We need a benchtop circulating water vacuum pump with two taps, for teaching and small research labs that filter, evaporate and dry with water and ethanol and don't want oil in their vacuum. Two people should be able to work at once, each reading their own vacuum, and one letting air in mustn't spoil it for the other. I want 0.095 MPa below atmosphere or better with tank water up to 25 °C, and at least 8 L/min of air at each tap. If the power fails, tank water must never get sucked back into someone's flask. It should also feed a small condenser with tank water and take it back, with a way to shut that off.

Filled with water at 10 °C, it should run for an hour before the water passes 25 °C, condenser off. It has to fit a space 450 wide, 350 deep and 500 mm high, cord and the user's own hoses aside, and weigh under 10 kg empty so one person can lift it. You should be able to drain it to a sink without lifting it, and talk normally beside it. Supply is 220 V, 50 Hz through an earthed 10 A plug, 200 W at most. A 12 mm finger mustn't reach anything that turns, and a technician with a screwdriver should be able to get at the fuse. Labs use 8 mm bore hose for vacuum and for the condenser, and 12 mm bore for drains.

Plan on about 5,000 a year. We have moulding presses and a general machine shop, with sheet metal, casting, rubber and extrusion suppliers nearby, and we buy motors and electrics from catalogues.

---

**What the numbers ask for**

Water at 25 °C has a vapour pressure of 3.2 kPa, so no water jet pulls deeper than about 0.098 MPa. The target of 0.095 leaves about 3 kPa for losses.

The hour's run sets the tank. If all 200 W ended in the water, 720 kJ with a 15 K rise would need 11.5 L. I aim for 13 L. With water the machine weighs about 21 kg, so it is carried empty.

**Where the pump sits**

A dry pump beside the tank is the obvious layout. It needs a shaft seal below the water line, next to a mains motor, and a worn seal lets the tank out onto the bench. I stand the motor upright on a deck over the tank and hang the pump in the water. It needs no priming, and joint leaks fall back into the tank. The only shaft seal is a lip seal in the motor's flange, almost 70 mm above the water, and it holds back vapour alone.

The price is a long shaft, with the impeller 191 mm below the motor's face. Half a degree of tilt there would move it 1.7 mm, and the volute's tongue is only about 3 mm away. A PTFE bush in the casing cover therefore steadies the shaft just above the impeller. A PP-GF30 column ties the cover to the motor. Its head seats on the motor's own face and spigot, and steel sleeves carry the bolt load so that the plastic doesn't creep.

**Two jets, one for each user**

One large ejector with a branched air line would be simpler, but one user venting would vent both. Each tap gets its own ejector, check valve and gauge. A vented jet works against a higher pressure and takes less water, so it doesn't starve the other.

The nozzles are 6 mm, 56.5 mm² together. At an estimated 59 L/min the jets run at 17.4 m/s. They mix in an 8 mm throat that opens to 8.4 mm, then slow in a diffuser that ends at 16 mm. Momentum gives about 0.75 bar in the throat and 0.36 in the diffuser, about 1.1 bar before friction, against about 1.0 needed for the deepest vacuum.

The impeller is 92 mm. At 2,800 rpm its tip runs at 13.5 m/s. The pump's estimated duty is 59 L/min at 8.7 m, which is 84 W in the water. With assumed efficiencies of 0.62 for the pump and 0.8 for the motor, both high for this size, that draws 169 W, so I buy a 180 W capacitor-run motor.

**Keeping water out of the flask**

When the jets stop, the vacuum in the apparatus pulls water up the air line. Each line has a check valve standing upright on the deck. Its FKM plug is alike on both sides, so it can't go in upside down. It lifts 2 mm and falls shut by its own weight. At 0.3 g on a 4.2 mm seat it costs 0.2 kPa of vacuum. The gauge sits on the tap side and keeps reading the flask after a stop.

**Tank, deck and lifting**

A tank folded from 1 mm stainless would weigh about 2.6 kg against 0.9 kg in 3 mm PP. That would take the machine from 8 to 9.7 kg and add welds that can leak. At 5,000 a year a moulded tank is the better answer.

The deck's skirt drops over the tank's rim and stays by weight, so the works lift out for cleaning. Six ribs, 28 mm deep, carry the motor. Since a machine lifted by its deck would leave its tank behind, the hand grips belong to the tank: its rim comes down 7 mm below the skirt at both ends. A plain lip there would leave 14 mm beside the tank, room for fingertips only, so it turns out into a shelf with 39 mm under it for four fingers. Lifting 8 kg bends the 3 mm rim to under 10 MPa, and PP yields at about 30.

The overflow holds the water about 180 mm above the bench. The drain hose stands in a clip with its end above that level, and lowering it drains the tank down to the drain port.

**Mains above a water tank**

An ABS V0 hood covers the motor and wiring. Inside it an 8 mm kerb keeps out spills from the deck, and a floor drain returns leaks to the tank. The drain ends under water so that no vapour rises through it. The fuse block hangs under the hood's top, and the motor frame has its own earth screw.

The motor's fan draws air in at the hood's vents and out through a guard. The motor is open, and water poured on a guard with holes in its top would fall into it. So the guard's top is closed, its slots stand at the side, and a roof screwed on top overhangs them by 10 mm. As two pieces, guard and roof need no side cores. A 6 mm collar on the hood keeps out what runs off the roof. The motor's heat under the roof is to be tested, and so is how much water follows the left wall into the hood's vents. No slot is wider than 9.5 mm, and the fan lies 8.5 mm down in the motor's end.

Four side screws free the hood. The motor stands 190 mm above the hood's bed, so the hood must lift 200 mm. The hoses that cross are 300 to 380 mm long, and the loom has a 380 mm loop, so everything stays connected.

**Condenser loop**

A small branch from the manifold runs through a bought quarter-turn valve to a nozzle at the rear. The water returns by a second nozzle and a nipple on the deck. These nozzles are the same part as the vacuum taps.

**Making the pieces**

- Tank, deck, lid and hood are moulded with drafted walls about 3 mm thick. The tank's side holes are drilled afterwards, which saves side cores.
- Casing, cover, column and impeller are PP-GF30 for stiffness; casing and cover see 1.1 bar at shut-off. The impeller's vanes are open, so it leaves a two-part tool.
- Manifold and ejector parts are PP with tapered bores for core pins. Manifold, nozzles and ejector bodies join by M18 x 1.5 threads and O-rings. Each ejector seals on its nozzle's neck, so it can be turned to aim its port and then locked with a nut.
- The shaft is turned from 316 stainless, the taps from brass C360, the bush from PTFE and the delivery pipe from PP tube.
- The gasket and tank washers are die-cut EPDM.
- Motor, gauges, switch, lamp, valve, fuse block, capacitor, seals and screws are bought.

**Order of assembly**

1. Weld the column into the cover on a mandrel that keeps the bush's seat true to the column's head. Fit the pipe, weld on the manifold, press in the bush, then add the ejectors.
2. Fit out the hood. Separately, fit seal, fan and pump shaft to the motor.
3. Set the motor on the deck, bolt the column up from below, then fit impeller, gasket, casing and screen.
4. Close the check valves, connect hoses and wires with the hood held up, and screw it down.
5. Lower the deck onto the finished tank and add the lid.

**Check against the brief**

The smaller jets and the closing to vapour asked for below aren't in the model that follows yet, and both hold up its release.

- Vacuum of 0.095 MPa: to be tested. Vapour pressure and plug weight allow 0.098 at 25 °C, but the jets' margin is thin. What friction leaves of it has to be worked out for the smaller jets.
- Air flow of 8 L/min a tap: to be tested.
- Independent users, each with a reading: met in layout, with separate air lines and gauges; interaction to be tested.
- No suck-back: a check valve in each line; sealing to be tested.
- One hour's run: met. Even 200 W for an hour into 13 kg of water is 13 K, so 10 °C becomes 23 °C. Should the motor draw the 258 W feared below, its shaft would bring 168 W to the water, which is 11 K.
- Space: met, at 440 wide over the grips, about 316 deep from tap tips to drain hose, and 452 mm high, against 450, 350 and 500.
- Mass: met, about 8 kg empty against 10.
- Supply: earthed and fused at 3.15 A, but the limit of 200 W is missed. The draw is estimated at 169 W, yet more usual efficiencies of 0.5 for the pump and 0.65 for the motor make it 258 W. With those, 200 W leaves 65 W for the water against the 84 it takes, so nozzles and throats must shrink together; whether that is enough, and the air flow lost, has to be worked out.
- Finger: met, 9.5 mm openings against 12.
- Fuse: met, behind four screws.
- Hoses: met, barbs for 8 and 12 mm bore.
- Draining: met only for a sink close behind the machine. The fitted hose is about 305 mm long and, led sideways, ends short of the grip's edge. Swapping it for a longer one on a full tank would spill the water, so a 12 mm hose joiner must come in the box, and the user adds 12 mm bore hose at the raised end. The joiner isn't among the parts yet. About 1.2 L stays below the drain. Full cleaning means lifting the deck off.
- Condenser: shut-off met, flow to be tested. Its passages narrow to 2.4 mm, and opening it takes water from the jets.
- Talking beside it: to be tested. The jets end under water in slotted cups.
- 5,000 a year: not shown. The large parts are moulded, but whether our presses have the clamping force for tank and deck, about 0.12 m² each, and the hours for all the parts has to be worked out.

A weak spot that must change: ethanol vapour leaves through the lid, so the room needs ventilation. It can also catch fire at the switch, so the need to work with ethanol is missed. Deck, lid and overflow must be closed to vapour and a hose nozzle must lead it to a fume hood, wide enough that the gas can't push past the 16 mm of water over the floor drain's end. The lid weighs 1 N and would lift at about 4 mm of water, so it needs catches. These, the seals under lid, deck and motor, a trap for the overflow and the nozzle's bore have to be worked out.

Another is still open: the bush is a wear part, and 0.3 mm of misalignment would load it with an estimated 16 N. On 14 x 14 mm at 2.1 m/s that is 0.17 MPa·m/s, more than unfilled PTFE usually stands dry. Its life in water, and whether it needs a filled grade, must be settled before release.

design.py (build123d, millimetres) builds the pieces and their assembly, and ends with product, the parts list, where each made piece names the folder of its shop programs. Its other words: bodies: what moves as one, the first standing still; joins: how the copies of a body hold; joints: a tree, each at 0 in the pose drawn; holds_by: the pair that keeps a setting, or hand, or load; loose: taken away before the rest moves; stops: copies that meet at the end of a range; followers: pushed along until they touch; springs: their two ends; order: each copy with the way it comes from, and how far; show: about six seconds of the product at work; beside: lies by the product; yearly: how many are made in a year; spec: the ratings, loads, sizes and flows of such a product; harnesses: wires and cables with their ends, holds and runs, cut to length; fills: oil, gas, sand, potting or vacuum in a vessel, not drawn; tolerances: datums, sizes and fits that matter, by piece. Part 1 of 3:

FILE: design.py
"""Benchtop circulating water vacuum pump with two taps."""
import math

from build123d import *


WALL, DRAFT, SEAT_DRAFT = 3, 1, 0.55

WATER, EMPTY_GRAMS = 13, 8000
TANK_W, TANK_D, TANK_H, TANK_R, TANK_LEAN = 366, 266, 226, 20, 5.5
STEP_Z, STEP, HEEL_R, FOOT_H = 26, 1.2, 10, 1.5
RIM_W, RIM_D, RIM_H, RIM_LEAN = 387, 287, 11, 8
HANDLE_W, HANDLE_DROP, HANDLE_SPAN = 100, 10, 440  # hand grips under the rim at both ends; the span is over both
HANDLE_Z = TANK_H - RIM_H - HANDLE_DROP
PORT_HOLE, OVERFLOW, DRAIN, DRAIN_PAD, CLIP, CLIP_EAR = 20.5, (75, 187), (105, 27), 70, (-40, 198), 15  # on the back

# Deck and lid; the deck's origin is the bed on which hood and lid stand
DECK_W, DECK_D, DECK_R, SKIRT_H, RECESS, BED_D = 395, 295, 20, 20, 3, 271
BED_Z = TANK_H + WALL
PEDESTAL_D, PEDESTAL_H, RIB, RIB_H, RIB_GAP = 104, 20, 2.2, 28, 10
SPRUE_AT, SPRUE_D = (-35, -30), 5  # over a crossing of the ribs
LUG_Y, LUG_Z = 120, 12  # the hood's four side screws
LUG_W, LUG_L, KERB_X, KERB_Y, KERB_H = 6.5, 13, 112.3, 127.3, 8
RETURN, FLOOR_DRAIN, TRAP_BORE, TRAP_L = (12, 32), (-14, 100), 14, 65
GROMMET_HOLE, GROMMET_D, GROMMET_LIP = 13, 17, 2
LID_X, LID_W, LID_D, LID_R, LID_H, LID_WALL = 121, 126, 269, 12, 27, 2.5
CROWN_W, CROWN_D, CROWN_LEAN = 106, 230, 17
DISH_D, DISH_DEEP, GRIP_W, LID_SLOT_Y = 70, 12, 9, 85

# Hood; places on its panels are (across, up the slope)
HOOD_X, HOOD_W, HOOD_D, HOOD_H, HOOD_R, HOOD_WALL = -63, 234, 268, 173, 18, 2.8
SIDE_LEAN, FRONT_LEAN, REAR_LEAN, BORDER, SUNK, PANEL_PLAY = 4.2, 8.5, 4, 5, 1.5, 0.6
GAUGES, TAPS = [(-23, 105), (55, 105)], [(-23, 32), (55, 32)]
LAMP, SWITCH = (-80, 105), (-80, 40)
VALVE, OUTLET, INLET, CORD, CORD_SCREW = (-45, 118), (-20, 33), (-70, 33), (45, 33), (70, 70)
REAR_VENTS, SIDE_VENTS, VENTS = (45, 117), (-16, 109), 7
GUARD_R, GUARD_H, GUARD_HUB, GUARD_RIBS, GUARD_SLOT_R, GUARD_BAR = 64.5, 44, 30, 32, 54.6, 2.6
GUARD_EAR_R, BOSS_H, GUARD_TOP = 72, 11.5, 3
ROOF_R, ROOF_RIM, SPILL_H = 75, 11, 6  # the guard's roof, and the hood's collar under it
FUSE_AT, FUSE_EARS = (-63, -74), 44  # under the hood's top
TIE_PLACES, TIE_MOUNT_H = [(-95, 145), (45, 145)], 4.5  # inside the left wall
KNOB_D, KNOB_H, KNOB_BAR, KNOB_GAP = 50, 24, 9, 1
KNOB_WALL, KNOB_SEAT, KNOB_SCREW_Z, KNOB_SCREW_L = 2, 5, 17, 6
STEM_D, STEM_FLAT, STEM_H = 6, 1, 21  # valve stem 6 mm, 4 across its flats

# Bought panel parts
GAUGE_FLANGE, GAUGE_CASE, GAUGE_PCD, NEEDLE_REST, NEEDLE_SWEEP = 71, 53, 65.5, -16, 210  # size 50 gauge, three-hole flange
SWITCH_CUT, ROCKER_TILT = (11, 28), 10  # cut-out for a 31 x 14 rocker
LAMP_THREAD, VALVE_THREAD, VALVE_FLAT, BUSH_HOLE, BUSH_FLAT, CORD_D = 16, 14, 1, 11, 0.6, 6.5  # M16 x 1 and M14 x 1
GAUGE_DEEP, GAUGE_TAIL, SWITCH_DEEP, SWITCH_TABS, LAMP_DEEP, VALVE_DEEP = 24, 33, 26, (-10, 0, 10), 32, 42  # behind the panels

# The switch's click: a sprung plunger in the rocker's stem snaps over the contact blade's ridge, and bridges blade and live contact
ROCKER_STEM_D, ROCKER_STEM_L, SWITCH_WELL, SPADE_W, SPADE_T = 5, 12.5, 16.5, 4.8, 0.8  # tabs DIN 46244 4.8 x 0.8
RIDGE_DEEP, RIDGE_SLOPE, RIDGE_W, RIDGE_R = 14, 25, 4.5, 1  # below the rocker's pivot
PLUNGER_D, PLUNGER_L, CLICK_WIRE, CLICK_FREE, CLICK_RATE = 3, 7, 0.35, 12.5, 0.8  # its coil spring: wire, free length, N/mm
NOSE_REACH = (RIDGE_DEEP * math.cos(math.radians(RIDGE_SLOPE)) - PLUNGER_D / 2) / math.cos(math.radians(ROCKER_TILT + RIDGE_SLOPE))
CLICK_FITTED, PLUNGER_LIFT = NOSE_REACH + PLUNGER_D / 2 - PLUNGER_L, NOSE_REACH + PLUNGER_D / 2 - RIDGE_DEEP

# Drive: 2800 rpm, clockwise from above
MOTOR_X, MOTOR_Y, MOTOR_D, MOTOR_H, MOTOR_NECK = -90, 25, 110, 170, 40
MOTOR_Z = BED_Z + PEDESTAL_H
MOTOR_PCD, MOTOR_SPIGOT, SPIGOT_H, SLEEVE_D = 75, 60, 2.5, 7  # IEC flange FT75 with four M5 bolts
ROTOR_D, MOTOR_SHAFT, FLAT, STUB_L, SEAL_D, SEAL_H = 12, 10, 1, 60, 22, 7  # shaft seal 12 x 22 x 7
FAN_D, FAN_H, FAN_HUB, FAN_BLADES, FAN_CHORD, FAN_WALL = 84, 7.5, 44, 6, 17, 2  # draws air up through the motor
FAN_WELL, FAN_GAP = 18, 2  # it runs sunk in the motor's end, 35.5 under the guard's face
FAN_Z = MOTOR_H - FAN_WELL + FAN_GAP
E_CLIP_D, E_CLIP_T, E_CLIP_Z = 8, 1, FAN_Z + FAN_H + 0.1  # groove for DIN 6799 size 8
SHAFT_D, SHAFT_BORE_L, JOURNAL_D, JOURNAL_L, HUB_H, NUT_THREAD, NUT_L, SET_SCREWS = 18, 24, 14, 20, 12, 8, 13, (6, 18)

# Pump: 60 L/min, 8 m; the origin of cover and casing is the cover's underside
SHUT_OFF = 1.1  # bar, with both jets blocked
COVER_Z, CHAMBER_H, FLOOR, GASKET_T, GASKET_GAP = 60, 16, 4.2, 2, 1.6
IMPELLER_D, IMPELLER_GAP, VANES, VANE_H, EYE_D, EYE_THREAD, EYE_NECK = 92, 2, 6, 10, 33, 40, 4
TONGUE_R, VOLUTE_RISE, LAND, SCREW_OFF, COVER_RIM, CASING_SCREW_L = 48, 14, 6.5, 7.6, 10, 16
COLUMN_D, COLUMN_FLANGE, COLUMN_T, SOCKET_H = 46, 92, 4, 12
GUIDE_D, GUIDE_H, GUIDE_FLANGE, GUIDE_LIP, GUIDE_FLAT, GUIDE_PRESS, GUIDE_BORE = 18, 14, 24, 4, 2, 0.1, JOURNAL_D + 0.4  # the bore closes by the press
PIPE_D, PIPE_BORE, PIPE_THREAD = 25, 18, 24  # PP pipe 25 x 3.5
PUMP_OUTLET, PUMP_TURN = (115, 43), -20
SHAFT_Z, EYE_Z = COVER_Z - IMPELLER_GAP, -CHAMBER_H - FLOOR
MOUTH_Z = EYE_Z - EYE_NECK
SHAFT_L = MOTOR_Z - STUB_L + SHAFT_BORE_L - SHAFT_Z
COLUMN_L = MOTOR_Z - COVER_Z - WALL

# Jets: they hang in the tank, under the deck; their sections screw together by M18 x 1.5 on O-rings
MANIFOLD_Z, JET_PITCH, BRANCH_Y, BRANCH_H, PORT_HEADINGS, PORT_REACH = 208, 38, 19, 25, (-90, 180), 54
JOINT_D, JOINT_L, JOINT_OD, PITCH, RING_SEAT = 18, 9, 25, 1.5, (1.8, 1.2)
JET_NUT_H, JET_NUT_GAP, NECK_D, GLAND_D, GLAND_H, LEAD_IN = 5, 1, 16, 19.2, 2.8, 0.8  # an ejector is aimed within one turn and locked, sealed on its nozzle's neck
NOZZLE_D, NOZZLE_L, THROAT_D, THROAT_L, DIFFUSER_D, EJECTOR_H, PORT_Z, COLLAR = 6, 25, 8, 22, 16, 104, 84, 3
SILENCER_THREAD, MANIFOLD_H, MANIFOLD_NOSE, CAP_THREAD, CAP_L = 22, 23, 18, 24, 13
NOZZLE_Z = EJECTOR_H + JET_NUT_H + JET_NUT_GAP
EJECTOR_Z = MANIFOLD_Z - MANIFOLD_H - COLLAR - NOZZLE_Z
PIPE_L = MANIFOLD_Z - MANIFOLD_H + SOCKET_H - COVER_Z - WALL

# Check valves: they stand upright on the deck, so that their plugs' weight shuts them
CHECK_PLACES, CHECK_FOOT, CHECK_INLET = [(-14, 5), (20, -4)], 24, 9
CHECK_D, CHECK_THREAD, CHECK_BORE, CHECK_L, CHECK_SPIGOT, CHECK_NOSE = 19, 12, 10, 21, 6, 4
PLUG_D, PLUG_T, PLUG_L, PLUG_LIFT = 7.6, 2.5, 9.5, 2
TEE_HUB, LINK_GAP = 4, 2

# Barbs: (hose bore, crest, length)
TAP_BARB = (8, 10, 18)  # takes 8 mm bore vacuum hose
SMALL_BARB, SMALL_BORE, HOSE_D = (5, 6, 11), 3, 9
TANK_BARB, TANK_BORE, TANK_THREAD, ELBOW_H, ELBOW_ARM = (12, 13.5, 24), 9, 20, 25, 10  # takes 12 mm bore hose
DRAIN_HOSE_D, CLIP_BORE, CLIP_MOUTH, CLIP_H, CLIP_REACH = 16, 15, 11, 14, ELBOW_H + GASKET_GAP
TAP_FLANGE, TAP_COLLAR, TAP_THREAD, TAP_SHANK, TAP_BORE = 14, 2.5, 10, 8, 5
BARB_L = SMALL_BARB[2]

SCREW_D, SCREW_L, PILOT, CLEAR, BOSS_D = 3.5, 13, 2.7, 4, 7.5  # tapping screws 3.5
HOOD_SCREW_D, HOOD_SCREW_L, HOOD_PILOT, HOOD_CLEAR = 2.9, 16, 2.2, 3.4  # tapping screws 2.9 x 16
CAPACITOR_SCREW, CAPACITOR_EAR, STAND_H = (-110, -48), 31, 14
P_CLIP_D, P_CLIP_T, P_CLIP_REACH = 5, 1.2, 10

UP, DOWN = (Align.CENTER, Align.CENTER, Align.MIN), (Align.CENTER, Align.CENTER, Align.MAX)
OUTWARD = (Align.MIN, Align.CENTER)


def tan(degrees):
    return math.tan(math.radians(degrees))


def polar(radius, degrees, centre=(0, 0)):
    return centre[0] + radius * math.cos(math.radians(degrees)), centre[1] + radius * math.sin(math.radians(degrees))


def leaning(heading, distance, lean):
    """The outer face of a wall that looks toward heading and leans inward; its y runs up the slope."""
    return Plane(origin=(*polar(distance, heading), 0), x_dir=(*polar(1, heading + 90), 0), z_dir=(*polar(1, heading), tan(lean)))


FRONT, REAR = leaning(-90, HOOD_D / 2, FRONT_LEAN).offset(-SUNK), leaning(90, HOOD_D / 2, REAR_LEAN).offset(-SUNK)
LEFT, RIGHT = leaning(180, HOOD_W / 2, SIDE_LEAN), leaning(0, HOOD_W / 2, SIDE_LEAN)
TANK_BACK = leaning(90, TANK_D / 2 - TANK_H * tan(TANK_LEAN), -TANK_LEAN)
TANK_PORTS = [TANK_BACK.location * Pos(-x, up) for x, up in (OVERFLOW, DRAIN)]
CLIP_AT = TANK_BACK.location * Pos(-CLIP[0], CLIP[1])
LUGS = GridLocations(HOOD_W - 2 * HOOD_WALL - LUG_L, 2 * LUG_Y, 2, 2).locations
HOOD_SCREWS = [side.location * Pos(y, LUG_Z) for side in (LEFT, RIGHT) for y in (-LUG_Y, LUG_Y)]
GAUGE_SCREWS = [polar(GAUGE_PCD / 2, 90 + 120 * k, gauge) for gauge in GAUGES for k in range(3)]
GUARD_SCREWS = [polar(GUARD_EAR_R, 45 + 90 * k) for k in range(4)]
MOTOR_BOLTS = [polar(MOTOR_PCD / 2, 45 + 90 * k) for k in range(4)]
PIPE_X, PIPE_Y = polar(math.hypot(*PUMP_OUTLET), math.degrees(math.atan2(PUMP_OUTLET[1], PUMP_OUTLET[0])) + PUMP_TURN, (MOTOR_X, MOTOR_Y))
EJECTORS = [(PIPE_X, PIPE_Y - JET_PITCH), (PIPE_X, PIPE_Y + JET_PITCH)]
GROMMETS = [*[polar(PORT_REACH, heading, jet) for jet, heading in zip(EJECTORS, PORT_HEADINGS)], (PIPE_X, PIPE_Y + BRANCH_Y)]
FUSE_SCREWS = [(FUSE_AT[0] + side * FUSE_EARS / 2, FUSE_AT[1]) for side in (-1, 1)]
VOLUTE = [((0, s * VOLUTE_RISE / 4), TONGUE_R + VOLUTE_RISE * (2 + s) / 4) for s in (-1, 1)]  # two half circles: centre, radius
CASING_SCREWS = [polar(r + SCREW_OFF, a, c) for (c, r), angles in zip(VOLUTE, ((-48, 10), (92, 150, 208, 260))) for a in angles]
CASING_SCREWS += [polar(PIPE_BORE / 2 + SCREW_OFF + 5, a, PUMP_OUTLET) for a in (-135, -5)] + [(66, 64)]


# ---- Shapes that several pieces share
def turned(points):
    """A round body from its outline (radius, z), closed along the axis."""
    with BuildPart() as body:
        with BuildSketch(Plane.XZ):
            with BuildLine():
                Polyline((0, points[0][1]), *points, (0, points[-1][1]), close=True)
            make_face()
        revolve(axis=Axis.Z)
    return body.part


def tapered(width, depth, radius, z0, z1, lean, edge=0):
    """A rounded block that leans inward from z0 to z1, where its edge is rounded."""
    less = 2 * abs(z1 - z0) * tan(lean)
    with BuildPart() as block:
        for z, d in ((z0, 0), (z1, less)):
            with BuildSketch(Plane.XY.offset(z)):
                RectangleRounded(width - d, depth - d, radius)
        loft(ruled=True)
        if edge:
            fillet(block.edges().group_by(Axis.Z)[-1 if z1 > z0 else 0], edge)
    return block.part


def peg(d, z0, z1, lean=DRAFT):
    """A boss or cored hole that narrows from z0 to z1."""
    return turned([(d / 2, z0), (d / 2 - abs(z1 - z0) * tan(lean), z1)])


def barb(z, way=1, size=SMALL_BARB):
    """Outline of a hose barb with two crests, from its root at z to its tip."""
    hose, crest, length = size
    root = 1.03 * hose
    return [(d / 2, z + way * f * length) for d, f in ((root, 0), (root, 0.25), (crest, 0.37), (root, 0.6), (crest, 0.72), (hose, 1))]


def spigot(z, way, d=JOINT_D, length=JOINT_L):
    """Outline of a male thread, from its shoulder at z."""
    return [(d / 2, z), (d / 2, z + way * (length - 0.7)), (d / 2 - 0.7, z + way * length)]


def socket(z, way, d=JOINT_D, length=JOINT_L, seat=RING_SEAT):
    """Outline of a female thread, from its mouth at z, where the O-ring lies."""
    wide, deep = seat
    return [(d / 2 + wide, z), (d / 2 + wide, z + way * deep), (d / 2, z + way * deep), (d / 2, z + way * (length + 1))]


def hexagon(flats, z0, z1, lean=0):
    with BuildPart() as prism:
        with BuildSketch(Plane.XY.offset(z0)):
            RegularPolygon(flats / 2, 6, major_radius=False)
        extrude(amount=z1 - z0, taper=lean)
    return prism.part


def with_flats(d, flat, flats):
    """A circle with flats, the first toward +x."""
    with BuildSketch() as section:
        Circle(d / 2)
        with PolarLocations(d / 2 - flat, flats):
            Rectangle(d, d, align=OUTWARD, mode=Mode.SUBTRACT)
    return section.sketch


def flatted(d, flat, z0, z1, lean=0, flats=1):
    with BuildPart() as rod:
        with BuildSketch(Plane.XY.offset(z0)):
            add(with_flats(d, flat, flats))
        extrude(amount=z1 - z0, taper=lean)
    return rod.part


def rib(a, b, z0, z1, width=RIB):
    """A drafted rib from a to b, with its root at z0."""
    with BuildPart() as wall:
        with BuildSketch(Plane.XY.offset(z0)):
            with Locations(Location(((a[0] + b[0]) / 2, (a[1] + b[1]) / 2), math.degrees(math.atan2(b[1] - a[1], b[0] - a[0])))):
                Rectangle(math.dist(a, b), width)
        extrude(amount=z1 - z0, taper=0.7)
    return wall.part


# ---- Cabinet
def tank_body(inset):
    step, heel = STEP_Z + inset, (FOOT_H + inset, TANK_LEAN, HEEL_R - inset)
    less = 2 * (inset + (TANK_H - step) * tan(TANK_LEAN))
    with BuildPart() as body:
        add(tapered(TANK_W - 2 * inset, TANK_D - 2 * inset, TANK_R - inset, TANK_H, step, TANK_LEAN))
        add(tapered(TANK_W - less - 2 * STEP, TANK_D - less - 2 * STEP, TANK_R - inset - STEP, step, *heel))
        with Locations((DRAIN[0], TANK_D / 4)):  # the back runs on without its step where the drain sits
            add(tapered(DRAIN_PAD - 2 * inset, TANK_D / 2 - less, HEEL_R + 2 - inset, step, *heel))
    return body.part


def handle(thick=WALL):
    """The rim's lip, carried down past the deck's skirt."""
    with BuildPart() as grip:
        for drop in (0, HANDLE_DROP):
            with BuildSketch(Plane.XY.offset(TANK_H - RIM_H - drop)):
                with Locations((RIM_W / 2 - WALL + drop * tan(RIM_LEAN), 0)):
                    Rectangle(thick, HANDLE_W + 2 * (HANDLE_DROP - drop), align=OUTWARD)
        loft(ruled=True)
    return grip.part


def make_tank(drilled=True):
    with BuildPart() as tank:
        add(tapered(RIM_W, RIM_D, DECK_R - 4, TANK_H - RIM_H, TANK_H, RIM_LEAN, 3))
        add(tapered(RIM_W - 2 * WALL, RIM_D - 2 * WALL, DECK_R - 7, TANK_H - RIM_H, TANK_H - WALL, RIM_LEAN), mode=Mode.SUBTRACT)
        add(tapered(HANDLE_SPAN, HANDLE_W, 10, HANDLE_Z + WALL, HANDLE_Z, DRAFT, 1))  # the grips' shelves, for four fingers
        add(tapered(RIM_W, RIM_D, 10, HANDLE_Z + WALL + 1, HANDLE_Z - 1, 0), mode=Mode.SUBTRACT)
        with PolarLocations(0, 2):
            add(handle())
        add(tank_body(0))
        add(tank_body(WALL), mode=Mode.SUBTRACT)
        for width, depth in ((280, 170), (140, 85)):  # two foot rings and the sprue's pad
            add(tapered(width, depth, 20, FOOT_H, 0, RIM_LEAN))
            add(tapered(width - 2 * RIB, depth - 2 * RIB, 20 - RIB, 0, FOOT_H, RIM_LEAN), mode=Mode.SUBTRACT)
        add(peg(6, FOOT_H, 0, RIM_LEAN))
        if drilled:
            with Locations(*TANK_PORTS):
                Cylinder(PORT_HOLE / 2, 4 * WALL, mode=Mode.SUBTRACT)
            with Locations(CLIP_AT * Pos(CLIP_EAR, 0)):
                Cylinder(1.7, 4 * WALL, mode=Mode.SUBTRACT)
    return tank.part


def lug():
    """Takes one of the hood's screws; its ends lean like the hood's sides."""
    high = LUG_Z + LUG_W / 2
    with BuildPart() as block:
        with BuildSketch():
            Rectangle(LUG_L, LUG_W + 0.4)
        with BuildSketch(Plane.XY.offset(high)):
            Rectangle(LUG_L - 2 * high * tan(SIDE_LEAN), LUG_W - 0.2)
        loft(ruled=True)
    return block.part


def lug_room(grow=0):
    with BuildPart() as room:  # cored from below
        for z, length, width in ((-WALL, LUG_L - 5, LUG_W - 3.3), (LUG_Z + 1.8 + grow, 2, LUG_W - 4)):
            with BuildSketch(Plane.XY.offset(z)):
                Rectangle(length + grow, width + grow)
        loft(ruled=True)
    return room.part


def column_head(play=0):
    """Plan of the column's head, which stands through the deck's pedestal and keys in it."""
    with BuildSketch() as plan:
        Circle(MOTOR_SPIGOT / 2 + WALL + play)
        with Locations(*MOTOR_BOLTS):
            Circle(SLEEVE_D / 2 + WALL + play)
    return plan.sketch


def recesses(high, grow=0):
    """Where hood and lid stand."""
    with BuildPart() as beds:
        with BuildSketch():
            for x, width, radius in ((HOOD_X - 1, HOOD_W + 3, 2), (LID_X, LID_W + 2, LID_R + 1)):
                with Locations((x, 0)):
                    RectangleRounded(width + 2 * grow, BED_D + 2 * grow, radius + grow)
        extrude(amount=high)
    return beds.part


def make_deck(drilled=True):
    skirt, right, ring = RECESS - SKIRT_H, HOOD_X + HOOD_W / 2, PEDESTAL_D / 2 + 3
    with BuildPart() as deck:
        add(tapered(DECK_W, DECK_D, DECK_R, skirt, RECESS, 1.5, 3))
        add(tapered(DECK_W - 2 * WALL, DECK_D - 2 * WALL, DECK_R - WALL, skirt, RECESS - WALL, 1.5), mode=Mode.SUBTRACT)
        add(recesses(-WALL, RIB))  # their floor rests on the tank's rim
        add(recesses(RECESS), mode=Mode.SUBTRACT)
        with Locations((HOOD_X, 0)):  # a kerb keeps spills from running in under the hood, and backs its panels
            add(tapered(2 * KERB_X + RIB, 2 * KERB_Y + RIB, RIB + 1, 0, KERB_H, DRAFT))
            add(tapered(2 * KERB_X - RIB, 2 * KERB_Y - RIB, 1, KERB_H, 0, DRAFT), mode=Mode.SUBTRACT)
        with Locations((MOTOR_X, MOTOR_Y)):  # the motor's pedestal
            add(peg(PEDESTAL_D, -WALL, PEDESTAL_H, 2))
            add(peg(PEDESTAL_D - 2 * WALL, -WALL, PEDESTAL_H - WALL, 2), mode=Mode.SUBTRACT)
        with Locations(SPRUE_AT):  # the sprue's stub stands clear of the motor's seat
            add(peg(SPRUE_D, 0, PEDESTAL_H))
        with BuildSketch(Plane.XY.offset(PEDESTAL_H)):
            with Locations((MOTOR_X, MOTOR_Y)):
                add(column_head(0.3))
        extrude(amount=-WALL, mode=Mode.SUBTRACT)
        lines = [((x, RIB_GAP - TANK_D / 2), (x, TANK_D / 2 - RIB_GAP)) for x in (MOTOR_X - ring, MOTOR_X + ring, right)]
        lines += [((RIB_GAP - TANK_W / 2, y), (end, y)) for y, end in ((-90, right), (MOTOR_Y - ring, right), (MOTOR_Y + ring, MOTOR_X + ring))]
        add([rib(a, b, -WALL, -WALL - RIB_H) for a, b in lines])  # carry the motor to the tank's rim
        with Locations((HOOD_X, 0)), Locations(*LUGS):
            add(lug())
            add(lug_room(), mode=Mode.SUBTRACT)
        with Locations(CAPACITOR_SCREW):  # the capacitor lies on a boss and two ribs, higher than the kerb
            add(peg(BOSS_D, 0, STAND_H))
            add(peg(PILOT + 0.1, STAND_H, 1, SEAT_DRAFT), mode=Mode.SUBTRACT)
            add([rib((x - CAPACITOR_EAR, -15), (x - CAPACITOR_EAR, 15), 0, STAND_H) for x in (-15, 15)])
        with Locations(FLOOR_DRAIN):  # drains the hood's floor; it ends under water, so that no vapour comes up
            add(peg(TRAP_BORE + 2 * RIB, -WALL, -TRAP_L))
            add(peg(TRAP_BORE, 0, -TRAP_L), mode=Mode.SUBTRACT)
        with BuildSketch(Plane.XY.offset(-WALL)):
            with Locations((LID_X, 0)):
                RectangleRounded(CROWN_W, CROWN_D + 10, 8)  # fill opening
            for places, d in ((GROMMETS, GROMMET_HOLE), (CHECK_PLACES, CLEAR)):
                with Locations(*places):
                    Circle(d / 2)
        extrude(amount=WALL, mode=Mode.SUBTRACT)
        with Locations(RETURN):  # nipple for the cooling water's way back
            add(turned([(2.8, 0), (2.7, BARB_L - 4), (2.9, BARB_L - 3), (2.5, BARB_L)]))
            add(peg(SMALL_BORE + 0.5, -WALL, BARB_L), mode=Mode.SUBTRACT)
        if drilled:
            with Locations(*[Pos(HOOD_X, 0) * at for at in HOOD_SCREWS]):
                Cylinder(HOOD_PILOT / 2, LUG_L + 5, align=DOWN, mode=Mode.SUBTRACT)
    return deck.part


def hood_outline(inset, lean=0):
    """The hood's front outline, stretched to lie on a panel of that lean."""
    half, top = HOOD_W / 2 - inset, HOOD_H - inset
    upper, high = half - top * tan(SIDE_LEAN), top / math.cos(math.radians(lean))
    with BuildSketch() as outline:
        Polygon((-half, -1 if lean else 0), (half, -1 if lean else 0), (upper, high), (-upper, high), align=None)
        fillet(outline.vertices().group_by(Axis.Y)[-1], HOOD_R - inset)
    return outline.sketch


def hood_body(inset, faces):
    with BuildPart() as body:
        with BuildSketch(Plane.XZ):
            add(hood_outline(inset))
        extrude(amount=HOOD_D, both=True)
        for panel in (FRONT, REAR):
            split(bisect_by=panel.offset(faces), keep=Keep.BOTTOM)
    return body.part


def make_hood():
    with BuildPart() as hood:
        add(hood_body(0, SUNK))
        fillet([e for e in hood.edges() if e.center().Z > 1 and abs(e.center().Y) > HOOD_D / 4], 1.5)
        add(hood_body(HOOD_WALL, -HOOD_WALL), mode=Mode.SUBTRACT)
        for panel, lean, way_out in ((FRONT, FRONT_LEAN, -1), (REAR, REAR_LEAN, 1)):  # the panels lie sunk in a border
            with BuildSketch(panel):
                add(hood_outline(BORDER, lean))
            extrude(amount=2 * SUNK, dir=(0, way_out, 0), mode=Mode.SUBTRACT)
        with BuildSketch(FRONT.offset(-HOOD_WALL / 2)):
            for places, d in ((GAUGES, GAUGE_CASE), (GAUGE_SCREWS, 3), (TAPS, TAP_THREAD), ([LAMP], LAMP_THREAD)):
                with Locations(*places):
                    Circle((d + PANEL_PLAY) / 2)
            with Locations(SWITCH):
                Rectangle(SWITCH_CUT[0], SWITCH_CUT[1] + 0.3)
        with BuildSketch(REAR.offset(-HOOD_WALL / 2)):
            for places, d in (([OUTLET, INLET], TAP_THREAD), ([CORD_SCREW], 3)):
                with Locations(*places):
                    Circle((d + PANEL_PLAY) / 2)
            for place, d, flat in ((VALVE, VALVE_THREAD + 0.3, VALVE_FLAT), (CORD, BUSH_HOLE, BUSH_FLAT)):  # two flats keep valve and cord from turning
                with Locations(place):
                    add(with_flats(d, flat, 2))
            with Locations(REAR_VENTS), GridLocations(10, 0, VENTS, 1):
                SlotOverall(54, 4, rotation=90)
        extrude(amount=HOOD_WALL, dir=(0, 1, 0), both=True, mode=Mode.SUBTRACT)
        with BuildSketch(LEFT.offset(-HOOD_WALL / 2)):
            with Locations(SIDE_VENTS), GridLocations(15, 0, VENTS, 1):
                SlotOverall(50, 3, rotation=90)
        with BuildSketch(LEFT.offset(-HOOD_WALL / 2), RIGHT.offset(-HOOD_WALL / 2)):
            with Locations((-LUG_Y, LUG_Z), (LUG_Y, LUG_Z)):
                Circle(HOOD_CLEAR / 2)
        extrude(amount=HOOD_WALL, dir=(1, 0, 0), both=True, mode=Mode.SUBTRACT)
        with Locations((MOTOR_X - HOOD_X, MOTOR_Y, HOOD_H)):  # a collar keeps water on the hood's top out of the guard
            add(peg(2 * GUARD_R + 5, 0.5 - HOOD_WALL, SPILL_H))
            Cylinder(GUARD_R + 0.3, 8 * HOOD_WALL, mode=Mode.SUBTRACT)
        with Locations((0, 0, HOOD_H - HOOD_WALL)):
            with Locations(*[(MOTOR_X - HOOD_X + x, MOTOR_Y + y) for x, y in GUARD_SCREWS], *FUSE_SCREWS):
                add(peg(BOSS_D, 0, -BOSS_H))
                add(peg(PILOT + 0.1, -BOSS_H, 0, SEAT_DRAFT), mode=Mode.SUBTRACT)
    return hood.part


def guard_dome(inset=0, top=0):
    foot, shoulder = -HOOD_WALL - BOSS_H - 2.5, GUARD_H - 3 - top
    with BuildPart() as dome:
        with BuildSketch(Plane.XZ) as outline:
            r = GUARD_R - inset
            Polygon((0, foot), (r - foot * tan(DRAFT), foot), (r, 0), (r - shoulder * tan(3), shoulder), (GUARD_HUB - 2, GUARD_H - top), (0, GUARD_H - top), align=None)
            fillet(outline.vertices().group_by(Axis.Y)[-2], 12 - inset)
        revolve(axis=Axis.Z)
    return dome.part


def make_fan_guard():
    with BuildPart() as guard:
        add(guard_dome())
        with BuildSketch(Plane.XY.offset(-HOOD_WALL - BOSS_H)):  # ears under the hood's top
            with PolarLocations(GUARD_EAR_R - 5, 4, 45):
                SlotOverall(20, 10)
            with Locations(*GUARD_SCREWS):
                Circle(CLEAR / 2, mode=Mode.SUBTRACT)
        extrude(amount=-2.5)
        add(guard_dome(HOOD_WALL, GUARD_TOP), mode=Mode.SUBTRACT)
        gap = guard_gap(GUARD_SLOT_R, GUARD_R + 1.4, 360 / GUARD_RIBS)  # slots at the side only
        add([Rot(0, 0, k * 360 / GUARD_RIBS) * gap for k in range(GUARD_RIBS)], mode=Mode.SUBTRACT)
        add(peg(BOSS_D, GUARD_H - 1, GUARD_H - BOSS_H - 2))  # takes the roof's screw, and is closed below
        add(peg(PILOT + 0.1, GUARD_H, GUARD_H - BOSS_H, SEAT_DRAFT), mode=Mode.SUBTRACT)
    return guard.part


def guard_gap(r0, r1, angle):
    """The drafted opening between two rings and two ribs."""
    with BuildPart() as gap:
        with BuildSketch(Plane.XZ):
            Polygon((r0 + 0.5, 0), (r1 - 0.5, 0), (r1, GUARD_H + 1), (r0, GUARD_H + 1), align=None)
        revolve(axis=Axis.Z, revolution_arc=angle)
        add([rib((0, 0), polar(r1 + 2, a), 0, GUARD_H + 2, GUARD_BAR + 1) for a in (0, angle)], mode=Mode.SUBTRACT)
    return gap.part


def make_guard_roof():
    edge = GUARD_H - 3
    with BuildPart() as roof:  # lies on the guard's hub and overhangs its slots
        add(turned([(GUARD_HUB, GUARD_H), (ROOF_R - 2.6, edge), (ROOF_R - 2.4, edge - ROOF_RIM), (ROOF_R, edge - ROOF_RIM), (ROOF_R - 0.3, edge + HOOD_WALL), (GUARD_HUB, GUARD_H + HOOD_WALL)]))
        Cylinder(CLEAR / 2, 3 * GUARD_H, mode=Mode.SUBTRACT)
    return roof.part


def lid_crown(inset):
    ball = (DISH_D**2 / 4 + DISH_DEEP**2) / (2 * DISH_DEEP)
    with BuildPart() as dish:
        with Locations((0, 0, LID_H - DISH_DEEP + ball)):
            Sphere(ball + inset, rotation=(0, 90, 0))
        add(rib((-DISH_D, 0), (DISH_D, 0), 0, LID_H + 1, GRIP_W + 0.5 - 2 * inset), mode=Mode.SUBTRACT)
    with BuildPart() as crown:
        add(tapered(CROWN_W + 2 - 2 * inset, CROWN_D + 2 - 2 * inset, 8 - inset, 0, LID_H - inset, CROWN_LEAN, 4 - inset))
        add(dish.part, mode=Mode.SUBTRACT)
    return crown.part


def make_fill_lid():
    with BuildPart() as lid:
        add(tapered(LID_W, LID_D, LID_R, 0, RECESS, 2))
        add(lid_crown(0))
        add(lid_crown(LID_WALL), mode=Mode.SUBTRACT)
        with BuildSketch(Plane.XY.offset(LID_H)):  # vents for the pumped gas
            with GridLocations(0, 2 * LID_SLOT_Y, 1, 2):
                for x, length in ((-10, 11), (0, 16), (10, 11)):
                    with Locations((x, 0)):
                        SlotOverall(length, 2.4, rotation=90)
        extrude(amount=-LID_WALL, mode=Mode.SUBTRACT)
        with BuildSketch(Plane.XY.offset(LID_H)):  # ring round the sprue's mark
            Circle(3.5)
            Circle(2.5, mode=Mode.SUBTRACT)
        extrude(amount=-0.4, mode=Mode.SUBTRACT)
    return lid.part


def knob_body(inset):
    r = KNOB_D / 2 - inset
    with BuildPart() as body:
        with BuildSketch(Plane.XZ):
            with BuildLine():
                Polyline((0, 15 - inset), (0, 0), (r, 0), (r - 0.2, 5 - inset / 2))
                RadiusArc((r - 0.2, 5 - inset / 2), (0, 15 - inset), -36 + inset)
            make_face()
        revolve(axis=Axis.Z)
        add(tapered(KNOB_D - 1 - 2 * inset, KNOB_BAR + 1 - 2 * inset, 3.5 - inset, 0, KNOB_H - inset, 1.5, 3 - inset))
    return body.part


KNOB_SCREW = Location((STEM_D / 2 - STEM_FLAT + KNOB_SCREW_L, 0, KNOB_SCREW_Z), (0, 90, 0))


def make_valve_knob(drilled=True):
    ceiling, hub = KNOB_H - KNOB_WALL, STEM_D + 4
    with BuildPart() as knob:
        add(knob_body(0))
        add(knob_body(KNOB_WALL), mode=Mode.SUBTRACT)
        add(peg(hub, 13, KNOB_SEAT))
        with Locations((1.5, 0)):
            add(tapered(hub + 3, KNOB_BAR - 1, 1, ceiling, 12.5, 0.6))
        add(flatted(STEM_D + 0.4, STEM_FLAT, KNOB_SEAT, ceiling, SEAT_DRAFT, 2), mode=Mode.SUBTRACT)
        if drilled:
            with Locations(KNOB_SCREW):  # M3 set screw, reached through the pointer's end
                Cylinder(1.5, KNOB_SCREW_L + 1, align=DOWN, mode=Mode.SUBTRACT)
                Cylinder(1.7, KNOB_D, align=UP, mode=Mode.SUBTRACT)
        with Locations((KNOB_D / 2 - 9, 0, KNOB_H)):  # the pointer's line
            Box(10, 1.2, 1, mode=Mode.SUBTRACT)
    return knob.part


TAP_INNER = [(TAP_THREAD / 2 - 0.75, 0), (TAP_THREAD / 2 - 0.75, -2), *spigot(-2, -1, TAP_THREAD, TAP_SHANK - 2), *barb(-TAP_SHANK, -1)]
TAP_OUTER = [(TAP_FLANGE / 2, 0), (TAP_FLANGE / 2, TAP_COLLAR - 1), (TAP_FLANGE / 2 - 1, TAP_COLLAR), *barb(TAP_COLLAR, 1, TAP_BARB)]
TAP_TIP, TAP_TAIL = TAP_COLLAR + TAP_BARB[2], -TAP_SHANK - BARB_L


def make_tap():
    with BuildPart() as tap:
        add(turned(TAP_INNER[::-1] + TAP_OUTER))
        add(turned([(TAP_BORE / 2, TAP_TIP), (TAP_BORE / 2, 0), (SMALL_BORE / 2, -0.6), (SMALL_BORE / 2, TAP_TAIL)]), mode=Mode.SUBTRACT)
    return tap.part


# ---- Drive and pump
def fan_blade(under=False):
    """One pitched blade; with under, the room below it too."""
    half = FAN_CHORD / 2
    with BuildPart() as blade:
        with BuildSketch(Plane.YZ.offset(FAN_HUB / 4)):
            Polygon((-half, 0), (half, 0 if under else FAN_H - FAN_WALL), (half, FAN_H), (-half, FAN_WALL), align=None)
        extrude(amount=FAN_D / 2)
        Cylinder(FAN_D / 2, 3 * FAN_H, mode=Mode.INTERSECT)
        Cylinder(FAN_HUB / 2 - 1, 3 * FAN_H, mode=Mode.SUBTRACT)
    return blade.part


def make_fan():
    with BuildPart() as fan:
        add(peg(FAN_HUB, 0, FAN_H))
        with PolarLocations(0, FAN_BLADES):
            add(fan_blade())
        add(peg(FAN_HUB - 2 * FAN_WALL, 0, FAN_H - FAN_WALL), mode=Mode.SUBTRACT)
        add(peg(MOTOR_SHAFT + 5, FAN_H, 0))
        add(flatted(MOTOR_SHAFT - 0.02, FLAT, 0, FAN_H, SEAT_DRAFT), mode=Mode.SUBTRACT)  # pressed on, against the shaft's shoulder
    return fan.part


SHAFT_END = [(SHAFT_D / 2, JOURNAL_L + 1), (JOURNAL_D / 2, JOURNAL_L), (JOURNAL_D / 2, 1), (JOURNAL_D / 2 - 0.5, 0), (MOTOR_SHAFT / 2 - 0.03, 0), (MOTOR_SHAFT / 2 - 0.03, 0.5 - HUB_H),
             (NUT_THREAD / 2 - 0.9, 0.5 - HUB_H), (NUT_THREAD / 2 - 0.9, -HUB_H - 1.5), *spigot(-HUB_H - 1.5, -1, NUT_THREAD, NUT_L - 1.5)]


def make_pump_shaft():
    with BuildPart() as shaft:
        add(turned([(SHAFT_D / 2, SHAFT_L), *SHAFT_END]))
        with Locations((MOTOR_SHAFT - FLAT - 0.03, 0, 0)):  # the flat that drives the impeller
            Box(MOTOR_SHAFT, MOTOR_SHAFT, HUB_H - 0.5, align=DOWN, mode=Mode.SUBTRACT)
        add(peg(MOTOR_SHAFT + 0.03, SHAFT_L, SHAFT_L - SHAFT_BORE_L - 2, 0), mode=Mode.SUBTRACT)  # it goes on up to the motor shaft's shoulder, which sets the impeller's gap
        with Locations(*[Location((0, 0, SHAFT_L - z), (0, 90, 0)) for z in SET_SCREWS]):
            Cylinder(2, SHAFT_D, align=UP, mode=Mode.SUBTRACT)  # M4
    return shaft.part


def make_impeller():
    with BuildPart() as vane:  # curved back from the way it turns
        with BuildSketch(Plane.XY.offset(-WALL)):
            with BuildLine(mode=Mode.PRIVATE) as line:
                ThreePointArc(polar(EYE_D / 2, 0), polar(31, 45), polar(IMPELLER_D / 2 - 1.5, 80))
            SlotArc(line.edge(), 2.6)
        extrude(amount=-VANE_H, taper=DRAFT)
    with BuildPart() as impeller:
        Cylinder(IMPELLER_D / 2, WALL, align=DOWN)
        add(peg(MOTOR_SHAFT + 7, 0, -HUB_H))
        with PolarLocations(0, VANES):
            add(vane.part)
        add(flatted(MOTOR_SHAFT + 0.23, FLAT, -HUB_H, 0, SEAT_DRAFT), mode=Mode.SUBTRACT)
    return impeller.part


COLUMN_HOLES = [Rot(0, 0, 45) * Location((0, 0, z), (0, 90, 0)) for z in (30, 135)]
FLANGE_Z = COLUMN_L - WALL


def make_column(drilled=True):
    top = COLUMN_D + 2 * FLANGE_Z * tan(DRAFT)
    with BuildPart() as column:
        add(peg(top, FLANGE_Z, 0))
        add(peg(COLUMN_FLANGE, FLANGE_Z, FLANGE_Z - COLUMN_T))
        with BuildPart(mode=Mode.PRIVATE) as gusset:
            add(rib((0, 0), (COLUMN_FLANGE / 2 - 2, 0), FLANGE_Z, FLANGE_Z - 50, WALL))
            add(peg(COLUMN_FLANGE - 2, FLANGE_Z, FLANGE_Z - 50, 25), mode=Mode.INTERSECT)
        with PolarLocations(0, 4):
            add(gusset.part)
        add(peg(top - 2 * WALL, FLANGE_Z, 0), mode=Mode.SUBTRACT)
        with BuildSketch(Plane.XY.offset(FLANGE_Z)):  # the head seats on the motor's own face and spigot
            add(column_head())
            Circle(MOTOR_SPIGOT / 2 + 0.12, mode=Mode.SUBTRACT)
        extrude(amount=WALL)
        with Locations(*MOTOR_BOLTS):  # steel sleeves in these take the bolts' load
            add(peg(SLEEVE_D + 0.3, COLUMN_L, FLANGE_Z - COLUMN_T, SEAT_DRAFT), mode=Mode.SUBTRACT)
        if drilled:
            with Locations(*COLUMN_HOLES):  # the lower lets out what passes the bush, the upper vents
                Cylinder(4, COLUMN_D + 12, mode=Mode.SUBTRACT)
    return column.part


def volute(grow=0, ears=False):
    """Plan of the pump chamber: a spiral that runs out to the delivery pipe."""
    (small, r0), (large, r1) = VOLUTE
    tongue, bottom, top = polar(r0, 66, small), (0, small[1] - r0), (0, large[1] + r1)
    end = [polar(PIPE_BORE / 2, a, PUMP_OUTLET) for a in (-95, -5, 85)]
    with BuildSketch() as plan:
        with BuildLine():
            ThreePointArc(tongue, polar(r0, 0, small), bottom)
            ThreePointArc(bottom, polar(r1, 180, large), top)
            Line(top, end[2])
            ThreePointArc(*end)
            Line(end[0], tongue)
        make_face()
        fillet(plan.vertices().sort_by_distance(tongue)[0], 1.2)
        if grow:
            offset(amount=grow)
        if ears:
            with Locations(*CASING_SCREWS):
                Circle(LAND + 0.5)
    return plan.sketch


def chamber(grow=0, narrow=-CHAMBER_H, wide=-GASKET_GAP):
    """The plan, grown, with draft between two levels."""
    with BuildPart() as bowl:
        for z, draft in ((wide, 0.4), (narrow, 0.1)):
            with BuildSketch(Plane.XY.offset(z)):
                add(volute(grow + draft))
        loft(ruled=True)
    return bowl.part


def make_casing():
    with BuildPart() as casing:
        with BuildSketch(Plane.XY.offset(-GASKET_GAP)):
            add(volute(LAND, ears=True))
        extrude(amount=-WALL)
        add(chamber(WALL, EYE_Z))
        add(chamber(), mode=Mode.SUBTRACT)
        with PolarLocations(0, 8):
            add(rib((EYE_THREAD / 2, 0), (TONGUE_R + 1, 0), EYE_Z, MOUTH_Z))
        add(turned([(EYE_THREAD / 2 + 0.6, EYE_Z), (EYE_THREAD / 2 + 0.5, MOUTH_Z), *spigot(MOUTH_Z, -1, EYE_THREAD)]))
        add(peg(EYE_D, -CHAMBER_H, MOUTH_Z - JOINT_L), mode=Mode.SUBTRACT)
        with Locations(*CASING_SCREWS):  # stops that set the gasket's squeeze
            Cylinder(3.5, GASKET_GAP, align=DOWN)
            Cylinder(CLEAR / 2, GASKET_GAP + WALL, align=DOWN, mode=Mode.SUBTRACT)
    return casing.part


def make_casing_gasket():
    with BuildPart() as gasket:
        with BuildSketch():
            add(volute(LAND, ears=True))
            add(volute(), mode=Mode.SUBTRACT)
            with Locations(*CASING_SCREWS):
                Circle(3.6, mode=Mode.SUBTRACT)
        extrude(amount=GASKET_T)
    return gasket.part


def make_casing_cover():
    top, cup = WALL + SOCKET_H, COLUMN_D + 2 * SOCKET_H * tan(DRAFT)
    with BuildPart() as cover:
        with BuildSketch():
            add(volute(LAND, ears=True))
        extrude(amount=WALL)
        add(chamber(WALL + 1.8, WALL + COVER_RIM, WALL))  # this rim keeps the gasket squeezed between the screws
        add(chamber(1.8, WALL, WALL + COVER_RIM), mode=Mode.SUBTRACT)
        add([rib(polar(COLUMN_D / 2, math.degrees(math.atan2(y, x))), (x, y), WALL, WALL + 7) for x, y in CASING_SCREWS[:6]])
        add(peg(cup + 2 * WALL, WALL, top))
        add(peg(cup, top, WALL), mode=Mode.SUBTRACT)  # the column is welded in here, on a mandrel that holds the bush's seat true to its head
        add(turned([(GUIDE_FLANGE / 2 + WALL, WALL), (GUIDE_D / 2 + WALL, GUIDE_LIP + 2 * WALL), (GUIDE_D / 2 + WALL - 0.1, GUIDE_H)]))
        add(peg(GUIDE_D, 0, GUIDE_H, 0), mode=Mode.SUBTRACT)
        add(flatted(GUIDE_FLANGE + 0.3, GUIDE_FLAT, 0, GUIDE_LIP, SEAT_DRAFT), mode=Mode.SUBTRACT)
        with Locations(PUMP_OUTLET):
            add(peg(PIPE_THREAD + 6, WALL, top))
            add(turned([(PIPE_BORE / 2, 0), (PIPE_BORE / 2, WALL), (PIPE_THREAD / 2, WALL), (PIPE_THREAD / 2, top)]), mode=Mode.SUBTRACT)
        with Locations(*CASING_SCREWS):
            add(peg(BOSS_D, WALL, CASING_SCREW_L - 1))
            add(peg(PILOT + 0.1, 0, CASING_SCREW_L - 3.5, SEAT_DRAFT), mode=Mode.SUBTRACT)
    return cover.part


def make_guide_bush():
    with BuildPart() as bush:  # runs in water; it is pressed in from below, and its flat, deeper than the gap to the impeller, keeps it from turning
        add(turned(spigot(0, 1, GUIDE_D + GUIDE_PRESS, GUIDE_H)))
        add(flatted(GUIDE_FLANGE, GUIDE_FLAT, 0, GUIDE_LIP))
        Cylinder(GUIDE_BORE / 2, GUIDE_H, align=UP, mode=Mode.SUBTRACT)
    return bush.part


def basket(thread, height, slots, flats=0):
    """A slotted cup that screws on from below."""
    with BuildPart() as cup:
        add(peg(thread + 5.5, 0, -height, 3))
        if flats:
            add(hexagon(flats, 0, -JOINT_L, DRAFT))
        add(basket_room(thread, height), mode=Mode.SUBTRACT)
        with PolarLocations(0, slots):
            add(rib((thread / 4, 0), (thread, 0), -height, -JOINT_L - 3, 4), mode=Mode.SUBTRACT)
    return cup.part


def basket_room(thread, height):
    return turned([(thread / 2, 0), (thread / 2, -JOINT_L - 0.5), (thread / 2 - 1.5, 2.5 - height)])


SCREEN, SILENCER = (EYE_THREAD, 24), (SILENCER_THREAD, 28)  # thread, height

def make_inlet_screen():
    return basket(*SCREEN, 12)


def make_silencer():
    return basket(*SILENCER, 6, 28)


def make_delivery_pipe():
    with BuildPart() as pipe:
        add(turned([*spigot(SOCKET_H + 3, -1, PIPE_THREAD, SOCKET_H + 3)[::-1], *spigot(SOCKET_H + 3, 1, PIPE_D, PIPE_L - SOCKET_H - 3)]))
        Cylinder(PIPE_BORE / 2, PIPE_L, align=UP, mode=Mode.SUBTRACT)
    return pipe.part


# ---- Jets and vacuum lines
MANIFOLD_END = JET_PITCH + MANIFOLD_NOSE
GALLERY = [(9.2, MANIFOLD_END + JOINT_L), (8.2, -JET_PITCH - 5), (4, -JET_PITCH - 9)]
JET_SOCKET = [*socket(-MANIFOLD_H, 1), (8.1, JOINT_L + 1 - MANIFOLD_H), (7.9, 0)]
PIPE_SOCKET = [(PIPE_D / 2 + 0.12, -MANIFOLD_H), (PIPE_D / 2, SOCKET_H - MANIFOLD_H), (PIPE_BORE / 2, SOCKET_H - MANIFOLD_H), (8.1, 0)]
BRANCH_BORE = [(SMALL_BORE / 2, BRANCH_H + BARB_L), (SMALL_BORE / 2 - 0.3, 6)]
FORWARD, SIDEWAYS = Rot(90, 0, 0), Rot(0, 90, 0)  # turn z to -y, and to +x


def make_manifold():
    r = JOINT_OD / 2
    with BuildPart() as manifold:
        with Locations(FORWARD):
            add(turned([*spigot(MANIFOLD_END, 1, CAP_THREAD)[::-1], (r + 2.5, MANIFOLD_END), (r + 2.5, MANIFOLD_END - 2), (r - 0.5, MANIFOLD_END - 3.5), (r - 0.8, -JET_PITCH - 7), (5, -JET_PITCH - 12), (1, -JET_PITCH - r)]))
        with GridLocations(0, 2 * JET_PITCH, 1, 2):
            add(turned([(r, -MANIFOLD_H), (r - 1.2, 0)]))
        add(turned([(r + 3, -MANIFOLD_H), (r + 3, SOCKET_H + 1 - MANIFOLD_H), (r - 1, SOCKET_H + 6 - MANIFOLD_H), (r - 1.2, 0)]))
        with Locations((0, -BRANCH_Y)):  # the cooling branch slides in a grommet of the deck, which steadies the jets
            add(turned([(HOSE_D / 2, 0), (HOSE_D / 2, BRANCH_H), *barb(BRANCH_H)]))
            add(turned(BRANCH_BORE), mode=Mode.SUBTRACT)
        with Locations(FORWARD):
            add(turned(GALLERY), mode=Mode.SUBTRACT)
        with GridLocations(0, 2 * JET_PITCH, 1, 2):
            add(turned(JET_SOCKET), mode=Mode.SUBTRACT)
        add(turned(PIPE_SOCKET), mode=Mode.SUBTRACT)  # socket-welded on the pipe
    return manifold.part


CAP_ROOM = socket(0, -1, CAP_THREAD)


def make_end_cap():
    with BuildPart() as cap:
        add(peg(CAP_THREAD + 2 * WALL, 0, -CAP_L))
        add(rib((-CAP_THREAD / 2, 0), (CAP_THREAD / 2, 0), -CAP_L, -CAP_L - 7, WALL))  # for the fingers
        add(turned(CAP_ROOM), mode=Mode.SUBTRACT)
    return cap.part


NOZZLE_TIP, NECK = EJECTOR_H - NOZZLE_L - NOZZLE_Z, (-JET_NUT_H, -JET_NUT_H - 2 * JET_NUT_GAP - GLAND_H)
NOZZLE_BORE = [(6.3, COLLAR + JOINT_L), (5.6, NECK[1] - JOINT_L + 1), (NOZZLE_D / 2 + 0.05, NOZZLE_TIP + 3), (NOZZLE_D / 2, NOZZLE_TIP)]


def make_jet_nozzle():
    with BuildPart() as nozzle:
        add(turned([*spigot(COLLAR, 1)[::-1], (JOINT_D / 2, NECK[0]), *[(NECK_D / 2, z) for z in NECK], *spigot(NECK[1], -1, JOINT_D, JOINT_L - 1), (NOZZLE_D / 2 + 1.2, NOZZLE_TIP)]))
        add(hexagon(JOINT_OD - 1, 0, COLLAR))
        add(turned(NOZZLE_BORE), mode=Mode.SUBTRACT)
    return nozzle.part


THROAT_Z, PORT_TIP, GLAND_L = EJECTOR_H - NOZZLE_L - THROAT_D, JOINT_OD / 2 + BARB_L, GLAND_H + JOINT_L
CHAMBER = [(GLAND_D / 2 + 0.5, EJECTOR_H), *socket(EJECTOR_H - LEAD_IN, -1, JOINT_D, GLAND_L - LEAD_IN, ((GLAND_D - JOINT_D) / 2, GLAND_H - LEAD_IN)), (8.7, PORT_Z - 5), (THROAT_D / 2, THROAT_Z)]
THROAT = [(THROAT_D / 2, THROAT_Z), (THROAT_D / 2 + 0.2, THROAT_Z - THROAT_L), (DIFFUSER_D / 2, 0)]
PORT_BORE = [(SMALL_BORE / 2 + 0.1, PORT_TIP), (SMALL_BORE / 2 - 0.05, 6)]
PORT = Pos(0, 0, PORT_Z) * SIDEWAYS


def make_ejector_body():
    r = JOINT_OD / 2
    with BuildPart() as body:  # vacuum chamber, throat and diffuser
        add(turned([(r, EJECTOR_H), (r, PORT_Z + 5), (r - 0.7, PORT_Z - 6), (7, THROAT_Z - 2), (7, THROAT_Z - THROAT_L), (10.2, JOINT_L + 4), (r, JOINT_L + 2), (r, JOINT_L), *spigot(JOINT_L, -1, SILENCER_THREAD)]))
        with Locations((0, 0, JOINT_L + 1)):  # two fins stiffen the throat
            Box(2 * r - 2, RIB, PORT_Z - JOINT_L - 6, align=UP)
        with Locations(PORT):
            add(turned([(barb(r)[0][0], 0), *barb(r)[1:]]))
            add(turned(PORT_BORE), mode=Mode.SUBTRACT)
        add(turned(CHAMBER + THROAT[1:]), mode=Mode.SUBTRACT)
    return body.part


PLUG_Z = CHECK_SPIGOT + CHECK_NOSE + PLUG_T / 2
CHECK_FLOOR, INLET_ROOT = PLUG_Z + PLUG_L / 2 + PLUG_LIFT, 5.5
CHECK_ROOM = [*socket(0, -1, CHECK_THREAD, CHECK_SPIGOT - 0.5), (CHECK_BORE / 2 + 0.12, -CHECK_SPIGOT - 0.5), (CHECK_BORE / 2, -CHECK_FLOOR), (SMALL_BORE / 2 + 0.15, -CHECK_FLOOR), (SMALL_BORE / 2, -CHECK_L - BARB_L)]
SEAT_BORE = [(2.1, -CHECK_SPIGOT - CHECK_NOSE), (1.9, CHECK_INLET + 2)]
SEAT_PILOT = [(PILOT / 2 + 0.05, CHECK_FOOT), (PILOT / 2 - 0.05, CHECK_FOOT - SCREW_L + 2)]
SEAT_INLET, INLET_BORE = Pos(0, 0, CHECK_INLET) * SIDEWAYS, [(SMALL_BORE / 2 + 0.1, INLET_ROOT + BARB_L), (SMALL_BORE / 2 - 0.05, 0)]


def make_check_valve_body():
    with BuildPart() as body:
        add(turned([(CHECK_D / 2, 0), (CHECK_D / 2, -CHECK_SPIGOT), (CHECK_D / 2 - 1.3, -CHECK_SPIGOT - 3), (CHECK_D / 2 - 1.7, -CHECK_FLOOR - 2), *barb(-CHECK_L, -1)]))
        add(turned(CHECK_ROOM), mode=Mode.SUBTRACT)
    return body.part


def make_check_valve_seat():
    collar, stem = CHECK_D / 2 - 1, BOSS_D / 2 + 0.5
    with BuildPart() as seat:  # the plug lies on its nose; its foot is screwed to the deck
        add(turned([(3, -CHECK_SPIGOT - CHECK_NOSE), (3.2, -CHECK_SPIGOT), *spigot(0, -1, CHECK_THREAD, CHECK_SPIGOT)[::-1], (collar, 0), (collar, 2), (stem, COLLAR), (stem, CHECK_FOOT - COLLAR), (collar, CHECK_FOOT - 2), (collar, CHECK_FOOT)]))
        with Locations(SEAT_INLET):
            add(turned([(3.2, 0), (3.2, INLET_ROOT), *barb(INLET_ROOT)]))
            add(turned(INLET_BORE), mode=Mode.SUBTRACT)
        add([turned(SEAT_BORE), turned(SEAT_PILOT)], mode=Mode.SUBTRACT)
    return seat.part


def make_check_valve_plug():
    with BuildPart() as plug:  # alike on both sides
        Cylinder(PLUG_D / 2, PLUG_T)
        with PolarLocations(CHECK_BORE / 2 - 0.9, 4):  # legs guide it, and keep the outlet open when it is lifted
            Box(1.2, 1.6, PLUG_L)
    return plug.part


TEE_TIP = TEE_HUB + 1 + BARB_L
TEE_BORE = [(SMALL_BORE / 2 + 0.1, TEE_TIP), (SMALL_BORE / 2 - 0.05, 0)]
TEE_ARMS = [Rot(0, a, 0) for a in (0, 180, 90)]


def make_tee():
    with BuildPart() as tee:
        Sphere(TEE_HUB)
        with Locations(*TEE_ARMS):
            add(turned([(3.2, 1), (3.2, TEE_HUB), *barb(TEE_HUB + 1)]))
        with Locations(*TEE_ARMS):
            add(turned(TEE_BORE), mode=Mode.SUBTRACT)
    return tee.part


LINK_L = 2 * (BARB_L - 1) + LINK_GAP


def sleeve(bore, outside, length):
    with BuildPart() as tube:
        with BuildSketch():
            Circle(outside / 2)
            Circle(bore / 2, mode=Mode.SUBTRACT)
        extrude(amount=length)
    return tube.part


def make_link_hose():
    return sleeve(SMALL_BARB[0], HOSE_D, LINK_L)


# ---- Overflow and drain
ELBOW_BORE = [(6.5, -16), (6.3, 0), (TANK_BORE / 2 + 0.4, 5), (TANK_BORE / 2 + 0.2, ELBOW_H + 2.5), (2.5, ELBOW_H + TANK_BORE / 2)]
ELBOW_ARM_BORE = [(TANK_BORE / 2, ELBOW_ARM + TANK_BARB[2]), (TANK_BORE / 2 - 0.4, 0)]
ELBOW_TURN = Pos(0, 0, ELBOW_H) * Rot(-90, 0, 0)
WASHER_D = 30
